**Background**

House mice get into kitchens, cellars and sheds, and most households want to deal with them without poison. They need a reusable snap mouse trap: the user baits it and sets it, a mouse reaching for the bait sets it off, and a sprung striker kills and holds the mouse. Many buyers dislike setting such traps because their fingers pass under the striker, or emptying them because they have to touch the mouse.

**Goals**

- Set with one thumb, with no more than 20 N and with the hand out of the striker's path.
- Fire when a 20 g mouse puts its weight (0.2 N) on the trap at the bait, within 5 mm of movement there, yet stay set when put down gently.
- Kill quickly, and clamp with at least 5 N across a body 20 mm thick.
- Hold half a cubic centimetre of paste bait, filled while the trap is sprung.
- Let the mouse drop out without being touched.

**Constraints**

- At most 110 mm long, 55 mm wide and 65 mm high, set or sprung, and at most 45 g.
- It stands loose on a floor, usually against a wall, and mates with nothing else.
- It may stay set for weeks in a damp cellar, is rinsed after use, and should last 500 firings.
- 500,000 a year. It is a cheap product, and cost decides between otherwise equal solutions.
- The maker produces moulded and wire household goods. Its benders need an inside radius of at least 0.6 wire diameters in hard wire and hold a bent shape to about 0.3 mm. Assembly is by hand in simple jigs, with no adjusting of single traps.

# The design

**Strong striker, light tread**

Two demands pull apart. The striker must clamp with 5 N at a 20 mm gap, so it needs much more when fully wound. The tread must let go at 0.2 N. Between them I need a force reduction that any assembler can put together without adjusting it.

The first choice is how the striker lies when set. In the flat layout the bar folds back through 180 degrees and the user lifts it over the bait, with fingers in its path. It is also hard on the springs. From set to a 20 mm gap the bar swings about 155 degrees. With the wire and coil I arrive at below, keeping 5 N at the gap then takes about 19 turns a spring, or some 26 mm each. Two of those use nearly all of the 55 mm width.

So I bend one wire into two loops about a right angle apart, both turning on a cross axle. The strike loop stands up when set. The setting loop lies to the rear, where the thumb presses it down. Pulling it back after a catch opens the strike loop, and the mouse drops out.

The strike bar runs 46 mm from the axle and lands about 24 mm ahead of the bait cup's centre, where a feeding mouse has its neck or shoulders. Upright, it brings the trap to 59 mm.

**Springs**

Two torsion springs, one of each hand, sit on the axle. Each is 1.3 mm music wire, 7.4 mm mean diameter, 7.5 turns. Counting the legs as 0.57 of a turn, the rate is 206,000 × 1.3⁴ / (64 × 7.4 × 8.07) = 154 N mm a radian.

I wind them 108 degrees when set and leave 29 degrees when shut. Set, the pair gives 2 × 154 × 1.885 = 580 N mm, or 13 N on the setting bar at 44 mm. At a 20 mm gap 54 degrees remain, which is 290 N mm, or 6.3 N at the strike bar.

The bending stress when set is 32 × 290 / (π × 1.3³) = 1,345 MPa, and about 1,550 with the curvature factor. That is about 70% of the wire's strength, as far as I will go for a trap left set for weeks. Fewer turns would raise it.

Each short leg stands on the base with 290 / 16.7 = 17 N, and each long leg lifts the setting loop with 290 / 23.5 = 12 N. These act at opposite ends of the coil, so the coil lifts at its inner end and is pressed down at its outer end. The long leg's hook lies outboard of the coil, which raises these two loads to an estimated 22 N and 17 N. An arch beside the inner end holds the axle down, and a cradle takes the outer end.

**From 13 N to a mouse's tread**

If the setting bar's 13 N bore straight on a sear 10.4 mm above the pedal's pivot, friction of 0.2 would ask for 0.2 × 13 × 10.4 / 22 = 1.2 N at the bait. That is six times a mouse's weight.

I put a lever in between. Its hook holds the setting bar with an arm of 4.2 mm about a rivet, and its nose rests on the pedal 41 mm ahead. The nose therefore carries 13 × 4.2 / 41 = 1.3 N. It lies with 1 mm of bite on a round lip, the sear, which stands almost straight above the axle on which the pedal turns. A tread moves the lip forward from under the nose.

Friction takes 0.26 N × 10.4 mm = 2.7 N mm. The nose's slanted face helps the pedal down with 0.4 N mm and the pedal's counterweight resists with about 0.3. The result is 2.6 / 22 = 0.12 N at the bait.

The pedal has to come up by itself during setting. A return spring would be a tenth piece, and its scatter would go straight into the trigger force. Instead the pedal's rear is a heavy box with walls about 4 mm thick, and the lever runs through a slot in it. Near the end of the setting stroke the bar presses the lever's tail, the hook tips over the bar, and the nose rises and pushes the sear aside. The box then swings the sear back under it.

**Pieces and how they are made**

At 500,000 a year the base, pedal and lever are injection moulded.

- **Base:** ABS, 98 × 46 mm, with a 6.5 mm deck height. It is cored to 2 mm walls with 1.2 mm ribs. A solid slab would add about 16 g and break the mass limit. The arches are cored through windows in the deck. A slide on each side forms the ears' slots and holes, and the near one also forms the rivet's holes.
- **Pedal:** ABS, with a 1.5 mm plate and a 17.2 mm opening round the cup. The lever's tunnel is open below, so one side core, for the axle's hole, is enough.
- **Lever:** acetal, for low friction on the ABS sear. It is a flat outline 3 mm thick, moulded lying down.
- **Striker:** 2 mm stainless 304. The 6.3 N clamp alone gives 3.15 × 46.2 / 0.785 = 185 MPa at each eye, and the blow comes on top. Annealed 304 yields not far above that, so I specify hard-drawn wire with 1,000 MPa yield, bent cold. The eyes have a 1.2 mm inside radius, the bender's limit. A second bend closes each mouth to 1.3 mm, so the 2 mm axle cannot slip out even with 0.3 mm of scatter. The ends are butt welded in the middle of the strike bar.
- **Sleeve:** soft TPE tube, 5 mm across, over the strike bar and its weld.
- **Axle and rivet:** 2 mm low-carbon steel, zinc plated. The axle's ends bend down into slots in the ears. The rivet's hollow end is flared.

Wire and tube are bought in stock diameters, and the rivet is cold headed from wire. There are no screws.

**Putting it together**

The sleeve goes on the striker before the weld, waits on a leg, and is then drawn over the bead. The lever drops between its cheeks and the rivet follows. The springs go into their cradles unwound, and the pedal is lowered over lever and cup. A jig holds the striker while the axle is pushed through from the near side and its far end bent down. Last, the long spring legs are wound up and hooked on the setting loop. Every trap is set and tripped once with a test weight, then packed sprung.

**Against the brief**

- Size: met, 98 × 47 × 59 mm set, against 110 × 55 × 65. Sprung it is lower, at about 56 mm.
- Mass: met, 38 g against 45.
- Clamp at 20 mm: met, 6.3 N against 5. It falls to 3.4 N fully shut.
- Quick kill: to be tested. The springs give up about 0.4 J before the bar reaches a 20 mm gap.
- Thumb force: 13 N for the springs and an estimated 14 to 15 N to latch, against 20. To be confirmed on samples.
- Trigger force: 0.12 N by the sum above, to be tested, since it follows friction closely.
- Movement at the bait: met. The sear is fully clear at 11 degrees, about 4.4 mm against 5, and release should begin near 2.5 mm.
- Staying set when put down: to be tested.
- Bait: met, 10 mm bore × 8.3 mm = 0.65 cm³, against 0.5. The cup stands in the pedal's opening when the trap is sprung.
- Hand clear, mouse untouched: met in normal use by the rear setting loop. The thumb presses 44 mm behind the axle, and the strike bar swings only ahead of it. Early latching, below, is still unsolved.
- 500 firings, weeks set, damp, rinsing: to be tested.
- Cost: not costed.

Some weak spots stay open. The spring stress has no margin, and passes 1,550 MPa for a moment at the end of the setting stroke. The force lost over weeks set must be worked out before release; if the clamp falls below 5 N, the coils need more turns and must be wound further to match, since more turns alone would weaken it. The setting bar latches 7.4 mm above the axle, so with the loops at a right angle the strike bar leans forward and swings 79 degrees, short of a full quarter turn. The lever's tail is bare, and a finger on it during setting latches the lever early. A touch on the pedal would clear that, but with a finger under the raised strike bar, so the user must let the setting loop come up under the thumb instead: the strike bar then presses the pedal down and frees the lever. Instructions alone won't do: the tail needs a guard, which isn't in the model yet. The rivet stands out 2.8 mm from the near cheek. The pedal's plate will yield if its front edge is lifted with more than about 8 N, by estimate; the two holes beside the bait opening, at its weakest section, should be left out. Some shut-offs in the base and pedal moulds lean 1.3 degrees or less, which the toolmaker must settle.

design.py (build123d, millimetres) builds the pieces and their assembly, and ends with product, the parts list, where each made piece names the folder of its shop programs. Its other words: bodies: what moves as one, the first standing still; joins: how the copies of a body hold; joints: a tree, each at 0 in the pose drawn; after: joints that move first; holds_by: the pair that keeps a setting, or hand, or load; flexible: thin and springy; stops: copies that meet at the end of a range; springs: their two ends; order: each copy with the way it comes from, and how far; show: about six seconds of the product at work; set: formed after fitting; along: threaded on before the wire is fixed; yearly: how many are made in a year; spec: the ratings, loads, sizes and flows of such a product.

FILE: design.py
"""Plastic snap mouse trap, set. The pedal points to +x; the axle lies along y at x = 0.

The springs lift the setting bar against the catch lever's hook, and the lever's beak lies on the sear at the end of the pedal's slot.
The pedal turns on the axle, straight under that sear: a tread draws the sear away, the beak drops and the striker swings over.
In setting, the bar presses the lever's tail, the nose rises and pushes the sear aside, and the pedal's heavy box swings it back under the beak.
"""
from math import radians, tan

from build123d import *


DRAFT = 1
PLAY = 0.2  # in moulded bearings
LEAN = 0.2  # draft of a short wall's end, in mm
EDGE_R = 0.5
SIDES = NEAR, FAR = -1, 1

# Base
BASE_L, BASE_W, BASE_H, BASE_R = 98, 46, 6.5, 5
WALL, ROOT_R, RIB_T, RIB_XS, RIB_YS = 2, 0.4, 1.2, (-35, -17, -3, 3, 19, 35), (-8, 8)
EAR_R, EAR_T = 11.2, 2.5
SLOT_TOP_W, SLOT_FOOT_W, SLOT_FLOOR_Y = 3.2, 3.6, 21.5
CUP_X, CUP_D, CUP_WALL, CUP_H = 22.5, 12.4, 1.2, 8.3
CHEEK_Y, CHEEK_T, CHEEK_TOP, CHEEK_R = 1.7, 2, 15.9, 2
CHEEK_REAR, CHEEK_CREST, CHEEK_FRONT = -47.5, -42, -34.5
STOP_X, STOP_Z = -46.6, 13.4  # under the lever's tail, it ends the setting stroke
PIP_X, PIP_Y, PIP_D, PIP_H = -19, 14.5, 2.4, 0.8
ARCH_Y, ARCH_T, ARCH_WALL = 3.8, 2.2, 2.4
CRADLE_Y, CRADLE_T, CRADLE_L, CRADLE_H = 14.8, 2.4, 7.6, 2.8

# Axle
AXLE_D, AXLE_Z, AXLE_BEND_R, AXLE_LEG, AXLE_LEG_Y = 2, 10.6, 2, 10, 22.6
AXLE_TAIL, AXLE_POINT = 10, 0.3  # the far end is chamfered to find its holes, and bent down into its slot after fitting

# Rivet
RIVET_X, RIVET_Z, RIVET_D, RIVET_L = -40.8, 11.4, 2, 10.2
RIVET_HEAD_D, RIVET_HEAD_H, RIVET_GRIP, RIVET_BORE_L = 4, 0.8, 0.02, 2.5  # knurled under the head
RIVET_BORE, FLARE_D, FLARE_L, FLARE_LIP = 1.3, 3.4, 0.8, 0.25

# Pedal, measured from the axle
PLATE_Z, PLATE_T, PLATE_W, PLATE_R = 7.7, 1.5, 35.2, 1
PLATE_TOP = PLATE_Z + PLATE_T
NECK_W, SHOULDER_X, PLATE_FRONT, NOTCH_R = 11.4, 19, 47.3, 6.8
BAIT_X, BAIT_D = 22, 17.2
HOLE_D, HOLE_RING_R, HOLE_COUNT, HOLE_STEP, CORNER_HOLE_X = 3, 12.6, 7, 45, 37
RIDGE_X, RIDGE_W, RIDGE_H = 39.6, 1.5, 1.7
BOX_REAR, BOX_FRONT, BOX_TOP, BOX_W = -33.4, -12, 14.7, 12.2
PANEL_RIM, PANEL_DEPTH = 1.3, 0.2
HEEL_Z = BASE_H - AXLE_Z
SKIRT = [(-22, HEEL_Z), (-19, -1.8), (BOX_FRONT - LEAN, -0.8)]  # the box's lower edge clears the springs' feet
NECK_SLOT_W, TUNNEL_TOP = 3.8, 11.2  # the box is solid round the lever's tunnel, so that it outweighs the plate
WEB_T, WEB = 1.8, [(-13, 2), (-2, -2.8), (3, -2.8), (11, -1.3)]
SEAR_X, SEAR_Z, SEAR_R, SEAR_RELIEF = 1.2, 9.9, 0.5, 1  # the centre of its round crest, under the beak

# Catch lever, measured from the rivet
LEVER_T, HUB_R = 3, 3
HOOK_X, HOOK_Z, HOOK_R, HOOK_FACE, HOOK_TIP_R = 0.25, 7.6, 3.9, 12, 0.2  # the face runs 1 mm past the bar, for the bender's scatter
THROAT_X, THROAT_Z, THROAT_R = -1.6, 5.8, 1.55
TAIL = [(-4.6, 4.3), (-7.9, 4.6), (-7.9, 2.4), (-5, 2.4), (-2.3, -1.9)]
ARM_ROOT_Z, ARM_HEEL = 5, (38, 6.2)
NOSE, NOSE_R = [(42.3, 11.5), (37.6, 16.2), (35, 13.4), (33.6, 7.8)], 2.5
SEAR_BITE, BEAK_SLOPE, BEAK_L = 1, 5, 4.8  # trips at 0.12 N and 2.5 mm at the bait, and 0.06 N at the ridge
GULLET_X, GULLET_Z, GULLET_R = 39.6, 9.7, 1.4  # the hollow with which the nose lands on the axle

# Striker, measured from the axle
WIRE_D, BEND_R, LOOP_Y = 2, 2.5, 19.1
EYE_R, PINCH_L, EYE_PINCH, KNEE_L = 2.2, 0.9, 40, 6.3  # each eye is a half turn, pinched shut over the axle by a second bend
STRIKE_LEAN, STRIKE_L = 7.8, 46.2
KINK_FROM, KINK_TO, KINK_Y = 15.3, 21, 22
SET_X, SET_Z = -43.7, 7.4
WELD_D, WELD_L, WELD_GAP = 2.8, 3, 0.02  # the upset of the butt weld that closes the frame
SLEEVE_D, SLEEVE_L, BULGE_D, BULGE_RAMP = 5, 33, 5.6, 2

# Torsion springs, one of each hand, measured from the coil's axis
SPRING_D, SPRING_BEND_R, COIL_R, COIL_Y = 1.3, 2.6, 3.7, 6.8
COIL_LIFT = COIL_R - (SPRING_D + AXLE_D) / 2  # the load lifts the coil until its bore bears on the axle
SHORT_LEG_L, SHORT_LEG_DROP, FOOT_L = 16.7, 6.3, 4.2
COIL_PITCH, COIL_TURNS = 1.4, 7.5
LEG_L, LEG_DROP, CROOK_W, CROOK_TILT, CROOK_L, CROOK_RISE = 23.5, 4.8, 5.7, 27, 5.8, 1.2
COIL_ANGLE = COIL_TURNS * 360 + LEG_DROP - SHORT_LEG_DROP
SPRING_WIND = 108  # degrees from free to set: 13 N on the setting bar; the clamp is 6 N at a 20 mm gap and 3.4 N shut

# Travel, in degrees
PEDAL_FALL, LEVER_FALL, STRIKE_SWING = 14.1, 15.4, 79
PEDAL_TRIP, LEVER_OVER, STRIKE_OVER = 11, 3.6, 2  # the sear is clear of the beak; the end of the setting stroke

Y = Vector(0, 1, 0)
ACROSS = (-90, 0, 0)
AXLE_AT, RIVET_AT = Vector(0, 0, AXLE_Z), Vector(RIVET_X, 0, RIVET_Z)
COIL_AT = AXLE_AT + (0, 0, COIL_LIFT)
UP_STRIKE = Vector(0, 0, 1).rotate(Axis.Y, STRIKE_LEAN)
EYE_FRONT = Vector(EYE_R, 0, 0).rotate(Axis.Y, STRIKE_LEAN)
STRIKE_BAR = EYE_FRONT + UP_STRIKE * STRIKE_L
SET_BAR = Vector(SET_X, 0, SET_Z)


def bent(*corners, radius):
    """The centre line of a wire through these corners, each bent to the radius."""
    corners = [Vector(corner) for corner in corners]
    with BuildLine() as line:
        start = corners[0]
        for before, corner, after in zip(corners, corners[1:], corners[2:]):
            way_in, way_out = (corner - before).normalized(), (after - corner).normalized()
            setback = radius * tan(radians(way_in.get_angle(way_out)) / 2)
            Line(start, corner - way_in * setback)
            start = corner + way_out * setback
            TangentArc(corner - way_in * setback, start, tangent=way_in)
        Line(start, corners[-1])
    return line.wire()


def wire_form(path, diameter):
    with BuildPart() as form:
        with BuildSketch(Plane(path @ 0, z_dir=path % 0)):
            Circle(diameter / 2)
        sweep(path=path, is_frenet=True)
    return form.part


def wall_pair(outline, y, thickness, root=Plane.XY.offset(BASE_H)):
    """Two moulded walls with this side outline, from y outward, drafted on both faces from their root."""
    with BuildPart() as walls:
        with BuildSketch(Plane.XZ.offset(y)):
            add(outline)
        extrude(amount=thickness)
        draft(walls.faces().filter_by(Plane.XZ), root, DRAFT)
        mirror(about=Plane.XZ)
    return walls.part


def axle_path(*far_end):
    return bent((0, -AXLE_LEG_Y, -AXLE_LEG), (0, -AXLE_LEG_Y, 0), *far_end, radius=AXLE_BEND_R)


def ear_slots(depth=EAR_T):
    """The upright slot in each ear, and the axle's straight hole, whose floor is eased for the bend."""
    with BuildPart() as slots:
        with BuildSketch(Plane.XZ.offset(SLOT_FLOOR_Y)):
            Polygon((-SLOT_FOOT_W / 2, 0), (SLOT_FOOT_W / 2, 0), (SLOT_TOP_W / 2, AXLE_Z), (-SLOT_TOP_W / 2, AXLE_Z), align=None)
            with Locations((0, AXLE_Z)):
                Circle(SLOT_TOP_W / 2)
        extrude(amount=depth)
        with BuildSketch(Plane.XZ.offset(SLOT_FLOOR_Y)), Locations((0, AXLE_Z)):
            Circle((AXLE_D + PLAY) / 2)
        extrude(amount=-EAR_T)
        with BuildSketch(Plane.XZ.offset(AXLE_LEG_Y - AXLE_BEND_R)), Locations((0, AXLE_Z)):
            Circle(AXLE_D / 2)
        extrude(amount=AXLE_BEND_R, dir=Vector(0, -1, 0).rotate(Axis.X, 35))
        mirror(about=Plane.XZ)
    return slots.part


def arch_windows():
    """The axle's bearings in the arches, open through the deck."""
    with BuildPart() as windows:
        with BuildSketch(Plane.XZ.offset(ARCH_Y)), Locations((0, AXLE_Z)):
            Circle((AXLE_D + PLAY) / 2)
            Rectangle(AXLE_D + PLAY, AXLE_Z, align=(Align.CENTER, Align.MAX))
        extrude(amount=ARCH_T)
        mirror(about=Plane.XZ)
    return windows.part


def make_base():
    deck_y = BASE_W / 2 - BASE_H * tan(radians(DRAFT))
    arch_r = (AXLE_D + PLAY) / 2 + ARCH_WALL
    with BuildSketch() as ear:
        with Locations((0, BASE_H)):
            Circle(EAR_R)
        split(bisect_by=Plane.XZ.offset(EDGE_R - BASE_H), keep=Keep.BOTTOM)
    with BuildSketch() as cheek:
        Polygon((CHEEK_REAR, BASE_H), (CHEEK_FRONT, BASE_H), (CHEEK_FRONT - LEAN, CHEEK_TOP),
                (CHEEK_CREST, CHEEK_TOP), (CHEEK_REAR + LEAN, STOP_Z), align=None)
        fillet(cheek.vertices().sort_by(Axis.Y)[2], CHEEK_R)
    # The arches hold the axle down against the coils' inner ends, and keep the coils off the pedal
    with BuildSketch() as arch:
        with Locations((0, BASE_H)):
            Trapezoid(2 * (arch_r + LEAN), AXLE_Z + arch_r - BASE_H, 90 - 2 * DRAFT, align=(Align.CENTER, Align.MIN))
        fillet(arch.vertices().group_by(Axis.Y)[-1], ARCH_WALL)
    # Each coil presses its outer end into a cradle
    with BuildSketch() as cradle:
        with Locations((0, BASE_H)):
            Trapezoid(CRADLE_L, CRADLE_H, 90 - 2 * DRAFT, align=(Align.CENTER, Align.MIN))
        with Locations((0, COIL_AT.Z)):
            Circle(COIL_R + SPRING_D / 2 + PLAY, mode=Mode.SUBTRACT)
    with BuildPart() as base:
        with BuildSketch():
            RectangleRounded(BASE_L, BASE_W, BASE_R)
        extrude(amount=BASE_H, taper=DRAFT)
        fillet(base.edges().group_by(Axis.Z)[-1], EDGE_R)
        add(wall_pair(ear.sketch, deck_y - EAR_T, EAR_T))
        add(wall_pair(cheek.sketch, CHEEK_Y, CHEEK_T))
        add(wall_pair(arch.sketch, ARCH_Y, ARCH_T))
        add(wall_pair(cradle.sketch, CRADLE_Y, CRADLE_T))
        with BuildSketch(Plane.XY.offset(BASE_H)), Locations((STOP_X, 0)):
            Rectangle(RIB_T, 2 * CHEEK_Y + CHEEK_T)
        extrude(amount=STOP_Z - BASE_H, taper=DRAFT)
        # A pip on each side of the deck
        with BuildSketch(Plane.XY.offset(BASE_H)), Locations([(PIP_X, side * PIP_Y) for side in SIDES]):
            Circle(PIP_D / 2)
        extrude(amount=PIP_H, taper=10 * DRAFT)
        # Pockets between the ribs, with a thicker rim behind the slots
        with BuildSketch():
            RectangleRounded(BASE_L - 2 * WALL, BASE_W - 2 * WALL, BASE_R - WALL)
            with Locations([(x, 0) for x in RIB_XS]):
                Rectangle(RIB_T, BASE_W, mode=Mode.SUBTRACT)
            with Locations([(0, y) for y in RIB_YS]):
                Rectangle(BASE_L, RIB_T, mode=Mode.SUBTRACT)
            with Locations([(0, side * SLOT_FLOOR_Y) for side in SIDES]):
                Rectangle(2 * SLOT_FOOT_W, 2 * RIB_T, mode=Mode.SUBTRACT)
        extrude(amount=BASE_H - WALL, taper=DRAFT, mode=Mode.SUBTRACT)
        fillet(base.edges().filter_by_position(Axis.Z, BASE_H - WALL - LEAN, BASE_H - WALL + LEAN), ROOT_R)
        # Bait cup
        with BuildSketch(Plane.XY.offset(BASE_H)), Locations((CUP_X, 0)):
            Circle(CUP_D / 2)
        extrude(amount=CUP_H, taper=DRAFT / 2)
        with BuildSketch(Plane.XY.offset(BASE_H)), Locations((CUP_X, 0)):
            Circle(CUP_D / 2 - CUP_WALL)
        extrude(amount=CUP_H, taper=-DRAFT / 2, mode=Mode.SUBTRACT)
        fillet(base.edges().filter_by(GeomType.CIRCLE).filter_by(lambda e: e.is_closed).group_by(Axis.Z)[0], ROOT_R)
        # Seats of the axle and the rivet
        add([ear_slots(), arch_windows()], mode=Mode.SUBTRACT)
        with Locations(RIVET_AT):
            Cylinder((RIVET_D - RIVET_GRIP) / 2, RIVET_L, rotation=ACROSS, mode=Mode.SUBTRACT)
    return base.part


def lever_tunnel(rear=BOX_REAR):
    """The slot through the neck for the lever's nose, which runs on through the box."""
    with BuildPart() as tunnel:
        with BuildSketch(Plane.YZ.offset(rear)), Locations((0, HEEL_Z)):
            Trapezoid(NECK_SLOT_W + 2 * (PLATE_Z - HEEL_Z) * tan(radians(DRAFT)), TUNNEL_TOP - HEEL_Z, 90 - DRAFT, align=(Align.CENTER, Align.MIN))
        extrude(amount=SEAR_X + SEAR_R - rear)
    return tunnel.part


def make_pedal():
    # Webs beside the slot carry the pedal on the axle; their toes meet the deck when the fallen plate is pressed
    with BuildSketch() as web:
        Polygon((WEB[0][0], PLATE_Z), *WEB, (WEB[-1][0] + PLATE_T, PLATE_Z), align=None)
        fillet(web.vertices().sort_by(Axis.Y)[:3], PLATE_R)
    with BuildPart() as pedal:
        # Box, the counterweight; its heel stands on the deck when the pedal is up
        with BuildSketch(Plane.XZ):
            Polygon((BOX_REAR, HEEL_Z), *SKIRT, (BOX_FRONT, PLATE_Z), (BOX_FRONT, PLATE_TOP),
                    (BOX_FRONT - LEAN, BOX_TOP), (BOX_REAR + 2 * LEAN, BOX_TOP), align=None)
        extrude(amount=BOX_W / 2, both=True)
        draft(pedal.faces().filter_by(Plane.XZ), Plane.XY.offset(HEEL_Z), DRAFT)
        # A shallow panel is sunk in its top
        with BuildSketch(pedal.faces().sort_by(Axis.Z)[-1]):
            RectangleRounded(BOX_FRONT - BOX_REAR - 2 * PANEL_RIM, BOX_W - 2 * PANEL_RIM, EDGE_R)
        fillet(pedal.edges().group_by(Axis.Z)[-1], EDGE_R)
        extrude(amount=-PANEL_DEPTH, mode=Mode.SUBTRACT)
        add(wall_pair(web.sketch, NECK_SLOT_W / 2, WEB_T, -Plane.XY.offset(PLATE_Z)))
        Cylinder((AXLE_D + PLAY) / 2, BOX_W, rotation=ACROSS, mode=Mode.SUBTRACT)
        # Plate
        with BuildSketch(Plane.XY.offset(PLATE_Z)) as plate:
            Polygon((BOX_FRONT, -NECK_W / 2), (SHOULDER_X, -PLATE_W / 2), (PLATE_FRONT, -PLATE_W / 2),
                    (PLATE_FRONT, PLATE_W / 2), (SHOULDER_X, PLATE_W / 2), (BOX_FRONT, NECK_W / 2), align=None)
            fillet(plate.vertices().sort_by(Axis.X)[2:], PLATE_R)
            with Locations((PLATE_FRONT, 0)):
                Circle(NOTCH_R, mode=Mode.SUBTRACT)
            with Locations((BAIT_X, 0)):
                Circle(BAIT_D / 2, mode=Mode.SUBTRACT)
                with PolarLocations(HOLE_RING_R, HOLE_COUNT, HOLE_STEP, HOLE_COUNT * HOLE_STEP):
                    Circle(HOLE_D / 2, mode=Mode.SUBTRACT)
            with Locations([(CORNER_HOLE_X, side * HOLE_RING_R) for side in SIDES]):
                Circle(HOLE_D / 2, mode=Mode.SUBTRACT)
        extrude(amount=PLATE_T)
        # Cross ridge
        with BuildSketch(Plane.XZ):
            with Locations((RIDGE_X, PLATE_TOP)):
                SlotOverall(2 * RIDGE_H, RIDGE_W, rotation=90)
            split(bisect_by=Plane.XZ.offset(-PLATE_TOP), keep=Keep.BOTTOM)
        extrude(amount=PLATE_W / 2, both=True)
        add(lever_tunnel(), mode=Mode.SUBTRACT)
        # Sear: a round lip that leans over the slot's end; the beak's slope aims its load at the axle
        with BuildSketch(Plane.XZ):
            SlotCenterPoint((SEAR_X + SEAR_RELIEF, PLATE_Z), (SEAR_X, SEAR_Z), 2 * SEAR_R)
            split(bisect_by=Plane.XZ.offset(-PLATE_Z), keep=Keep.BOTTOM)
        extrude(amount=NECK_SLOT_W / 2, both=True)
    return pedal.part


def tangent_face(x, z, radius, slope):
    """Where a face of the lever, falling to the front by slope, lies on the round at x, z from the axle; and that face's direction."""
    along = Vector(1, 0).rotate(Axis.Z, -slope)
    return Vector(x - RIVET_X, z + AXLE_Z - RIVET_Z) + along.rotate(Axis.Z, 90) * radius, along


def make_catch_lever():
    on_bar, hook_face = tangent_face(SET_X, SET_Z, WIRE_D / 2, HOOK_FACE)
    on_sear, beak_face = tangent_face(SEAR_X, SEAR_Z, SEAR_R, BEAK_SLOPE)
    beak = on_sear + beak_face * SEAR_BITE
    with BuildPart() as lever:
        with BuildSketch(Plane.XZ) as outline:
            # Tail, arm and nose, whose beak lies on the sear
            Polygon((THROAT_X, THROAT_Z - THROAT_R), *TAIL, Vector(0, -HUB_R).rotate(Axis.Z, LEVER_FALL), ARM_HEEL,
                    beak - beak_face * BEAK_L, beak, *NOSE, (HOOK_X, ARM_ROOT_Z), align=None)
            fillet(outline.vertices().sort_by(Axis.Y)[-3:], NOSE_R)
            Circle(HUB_R)
            # Hook: a round head, whose slanted face lies on the setting bar
            with Locations((HOOK_X, HOOK_Z)):
                Circle(HOOK_R)
            Polygon(on_bar - hook_face * HOOK_R, TAIL[0], (THROAT_X, THROAT_Z - THROAT_R), on_bar + hook_face * THROAT_R,
                    align=None, mode=Mode.SUBTRACT)
            with Locations((THROAT_X, THROAT_Z)):
                Circle(THROAT_R, mode=Mode.SUBTRACT)
            fillet(outline.vertices().sort_by_distance(on_bar - hook_face)[0], HOOK_TIP_R)
            with Locations((GULLET_X, GULLET_Z)):
                Circle(GULLET_R, mode=Mode.SUBTRACT)
            Circle((RIVET_D + PLAY) / 2, mode=Mode.SUBTRACT)
        extrude(amount=LEVER_T / 2, both=True)
    return lever.part


def striker_path():
    """From the weld in the middle of the strike bar round both loops and back."""
    side = Y * LOOP_Y
    front, rear = side + EYE_FRONT, side - EYE_FRONT
    pinch = rear + UP_STRIKE * PINCH_L
    knee = pinch + UP_STRIKE.rotate(Axis.Y, EYE_PINCH) * KNEE_L
    midway = (knee + SET_BAR + side) / 2
    with BuildLine() as path:
        add(bent(STRIKE_BAR + Y * WELD_GAP / 2, STRIKE_BAR + side, EYE_FRONT + UP_STRIKE * KINK_TO + Y * KINK_Y,
                 front + UP_STRIKE * KINK_FROM, front, radius=BEND_R))
        ThreePointArc(front, side - UP_STRIKE * EYE_R, rear)
        add(bent(rear, pinch, knee, midway, radius=EYE_R))
        add(bent(midway, SET_BAR + side, SET_BAR, radius=BEND_R))
        mirror(about=Plane.XZ)
    return path.wire()


def make_striker():
    with BuildPart() as striker:
        add(wire_form(striker_path(), WIRE_D))
        with Locations(STRIKE_BAR):
            Cylinder(WELD_D / 2, WELD_L, rotation=ACROSS)
    return striker.part


def spring_path(side):
    """From the foot, which lies on the deck, through the coil to the crook under the setting loop."""
    winding = Plane((0, COIL_Y, 0), x_dir=Vector(0, 0, -1).rotate(Axis.Y, -SHORT_LEG_DROP), z_dir=Y)
    coil = winding * Edge.make_helix(COIL_PITCH, COIL_PITCH * COIL_ANGLE / 360, COIL_R, lefthand=True)
    heel = coil @ 0 + Vector(-SHORT_LEG_L, 0, 0).rotate(Axis.Y, -SHORT_LEG_DROP)
    elbow = coil @ 1 + Vector(-LEG_L, 0, 0).rotate(Axis.Y, -LEG_DROP)
    crook = elbow + (Y * CROOK_W).rotate(Axis.X, CROOK_TILT)
    with BuildLine() as path:
        add(bent(heel + Y * FOOT_L, heel, coil @ 0, radius=SPRING_BEND_R))
        add(coil)
        add(bent(coil @ 1, elbow, crook, crook + (CROOK_L, 0, CROOK_RISE), radius=SPRING_BEND_R))
    return path.wire() if side == FAR else path.wire().mirror(Plane.XZ)


def make_far_spring():
    return wire_form(spring_path(FAR), SPRING_D)


def make_near_spring():
    return mirror(make_far_spring(), Plane.XZ)


def axle_wire(path):
    with BuildPart() as axle:
        add(wire_form(path, AXLE_D))
        chamfer(axle.faces().filter_by(GeomType.PLANE).edges(), AXLE_POINT)
    return axle.part


def make_axle():
    return axle_wire(axle_path((0, AXLE_LEG_Y, 0), (0, AXLE_LEG_Y, -AXLE_TAIL)))


def make_rivet():
    floor, throat = RIVET_BORE_L - RIVET_L, FLARE_L - RIVET_L
    with BuildPart() as rivet:
        with BuildSketch(Plane.XZ) as section:
            Polygon((0, RIVET_HEAD_H), (0, floor), (RIVET_BORE / 2, floor), (RIVET_BORE / 2, throat),
                    (FLARE_D / 2 - FLARE_LIP, -RIVET_L), (FLARE_D / 2, -RIVET_L), (FLARE_D / 2, FLARE_LIP - RIVET_L),
                    (RIVET_D / 2, throat), (RIVET_D / 2, 0), (RIVET_HEAD_D / 2, 0), (RIVET_HEAD_D / 2, RIVET_HEAD_H), align=None)
            fillet(section.vertices().group_by(Axis.X)[-1].sort_by(Axis.Y)[-1], EDGE_R)
        revolve()
    return rivet.part


def make_sleeve():
    """A plain tube, which bulges where it is stretched over the striker's weld."""
    crest = WELD_L / 2
    foot = crest + BULGE_RAMP
    with BuildPart() as sleeve:
        with BuildSketch(Plane.XZ):
            Polygon((WELD_D / 2, 0), (BULGE_D / 2, 0), (BULGE_D / 2, crest), (SLEEVE_D / 2, foot), (SLEEVE_D / 2, SLEEVE_L / 2),
                    (WIRE_D / 2, SLEEVE_L / 2), (WIRE_D / 2, foot), (WELD_D / 2, crest), align=None)
            mirror(about=Plane.XZ)
        revolve()
    return sleeve.part

if __name__ == "__main__":
    assembly = Compound(children=[
        Location() * make_base(),  # Base-1
        Location(AXLE_AT) * make_pedal(),  # Pedal-1
        Location(RIVET_AT) * make_catch_lever(),  # Catch lever-1
        Location(RIVET_AT + Y * (CHEEK_Y + CHEEK_T), ACROSS) * make_rivet(),  # Rivet-1
        Location(AXLE_AT) * make_axle(),  # Axle-1
        Location(COIL_AT) * make_near_spring(),  # Near spring-1
        Location(COIL_AT) * make_far_spring(),  # Far spring-1
        Location(AXLE_AT) * make_striker(),  # Striker-1
        Location(AXLE_AT + STRIKE_BAR, ACROSS) * make_sleeve(),  # Sleeve-1
    ])

product = {
    "name": "Snap mouse trap",
    "yearly": 500000,
    "pieces": {
        "Base": {"folder": "base", "material": "ABS", "finish": "black plastic"},
        "Pedal": {"folder": "pedal", "material": "ABS", "finish": "black plastic"},
        "Catch lever": {"folder": "catch_lever", "material": "acetal (POM)", "finish": "black plastic"},
        "Rivet": {"folder": "rivet", "material": "cold-heading steel C10C", "finish": "zinc steel", "set": True},
        "Axle": {"folder": "axle", "material": "cold-heading steel C10C", "finish": "zinc steel", "set": True},
        # The springs are music wire, stress relieved between coiling and plating
        "Near spring": {"folder": "near_spring", "material": "spring steel", "finish": "zinc steel", "flexible": True},
        "Far spring": {"folder": "far_spring", "material": "spring steel", "finish": "zinc steel", "flexible": True},
        # The striker is hard-drawn wire that yields at 1000 MPa, bent cold and butt welded to a closed frame
        "Striker": {"folder": "striker", "material": "stainless steel 304", "finish": "stainless steel"},
        "Sleeve": {"folder": "sleeve", "material": "TPE", "finish": "#e8b62a plastic", "set": True},
    },
    "bodies": {"frame": ["Base-1", "Rivet-1", "Axle-1"], "pedal": ["Pedal-1"], "catch": ["Catch lever-1"],
               "striker": ["Striker-1", "Sleeve-1"]},
    # The rivet is knurled and flared as well as pressed
    "joins": [["Rivet-1", "Base-1", "press"]],
    "joints": [
        {"name": "pedal", "type": "hinge", "on": "frame", "moves": "pedal", "at": AXLE_AT, "axis": Y, "range": [0, PEDAL_FALL]},
        # Catch and striker go past 0 only together, in setting, when the bar presses the lever's tail onto its stop
        {"name": "catch", "type": "hinge", "on": "frame", "moves": "catch", "at": RIVET_AT, "axis": Y, "range": [-LEVER_OVER, LEVER_FALL],
         "after": {"pedal": PEDAL_FALL, "strike": -STRIKE_OVER / 5}, "holds_by": ["Pedal-1", "Catch lever-1"]},
        {"name": "strike", "type": "hinge", "on": "frame", "moves": "striker", "at": AXLE_AT, "axis": Y, "range": [-STRIKE_OVER, STRIKE_SWING],
         "after": {"pedal": PEDAL_FALL, "catch": LEVER_FALL}, "holds_by": ["Catch lever-1", "Striker-1"]},
    ],
    "stops": [{"joint": "pedal", "at": 0, "between": ["Pedal-1", "Base-1"]},
              {"joint": "pedal", "at": PEDAL_FALL, "between": ["Pedal-1", "Base-1"]},
              {"joint": "catch", "at": -LEVER_OVER, "between": ["Catch lever-1", "Base-1"]},
              {"joint": "catch", "at": LEVER_FALL, "between": ["Catch lever-1", "Axle-1"]},
              {"joint": "strike", "at": STRIKE_SWING, "between": ["Sleeve-1", "Pedal-1"]}],
    "springs": [{"copy": copy, "from": ["frame", COIL_AT + spring_path(side) @ 0], "to": ["striker", COIL_AT + spring_path(side) @ 1]}
                for copy, side in (("Near spring-1", NEAR), ("Far spring-1", FAR))],
    "order": [
        {"put": ["Base-1"]},
        {"put": ["Catch lever-1"], "from": [0, 0, 1], "travel": 20},
        {"put": ["Rivet-1"], "from": [0, 1, 0], "travel": 20},
        # The springs go in unwound; their long legs are wound up and hooked on the striker after the axle is set
        {"put": ["Near spring-1", "Far spring-1"], "from": [0, 0, 1], "travel": 20},
        {"put": ["Pedal-1"], "path": [[2, 0, 0], [0, 0, 25]]},
        # The sleeve goes on before the weld is made, waits on a leg, and is then drawn over it
        {"group": "bail", "steps": [{"put": ["Striker-1"]}, {"put": ["Sleeve-1"], "along": "Striker-1"}]},
        {"put": ["@bail"], "path": [[-2.5, 0, 0.2], [0, 0, 25]]},
        {"put": ["Axle-1"], "from": [0, -1, 0], "travel": 60},
    ],
    "show": [
        {"move": {"pedal": PEDAL_TRIP}, "seconds": 1.1},
        {"move": {"catch": LEVER_FALL}, "seconds": 0.2},
        {"move": {"strike": STRIKE_SWING, "pedal": PEDAL_FALL}, "seconds": 0.3},
        {"move": {"strike": STRIKE_SWING}, "seconds": 0.8},
        # Setting
        {"move": {"strike": 0, "pedal": 0}, "seconds": 2},
        {"move": {"strike": -STRIKE_OVER / 2, "catch": LEVER_FALL / 2, "pedal": PEDAL_TRIP}, "seconds": 0.4},
        {"move": {"strike": -STRIKE_OVER, "catch": -LEVER_OVER}, "seconds": 0.4},
        {"move": {"pedal": 0}, "seconds": 0.3},
        {"move": {"strike": 0, "catch": 0}, "seconds": 0.5},
    ],
    # The pedal bears the strike bar's clamp, the striker a firm thumb
    "spec": {"size": [98, 47, 59], "grams": 38,
             "loads": [{"joint": "pedal", "newtons": 7}, {"joint": "strike", "newtons": 20}]},
}
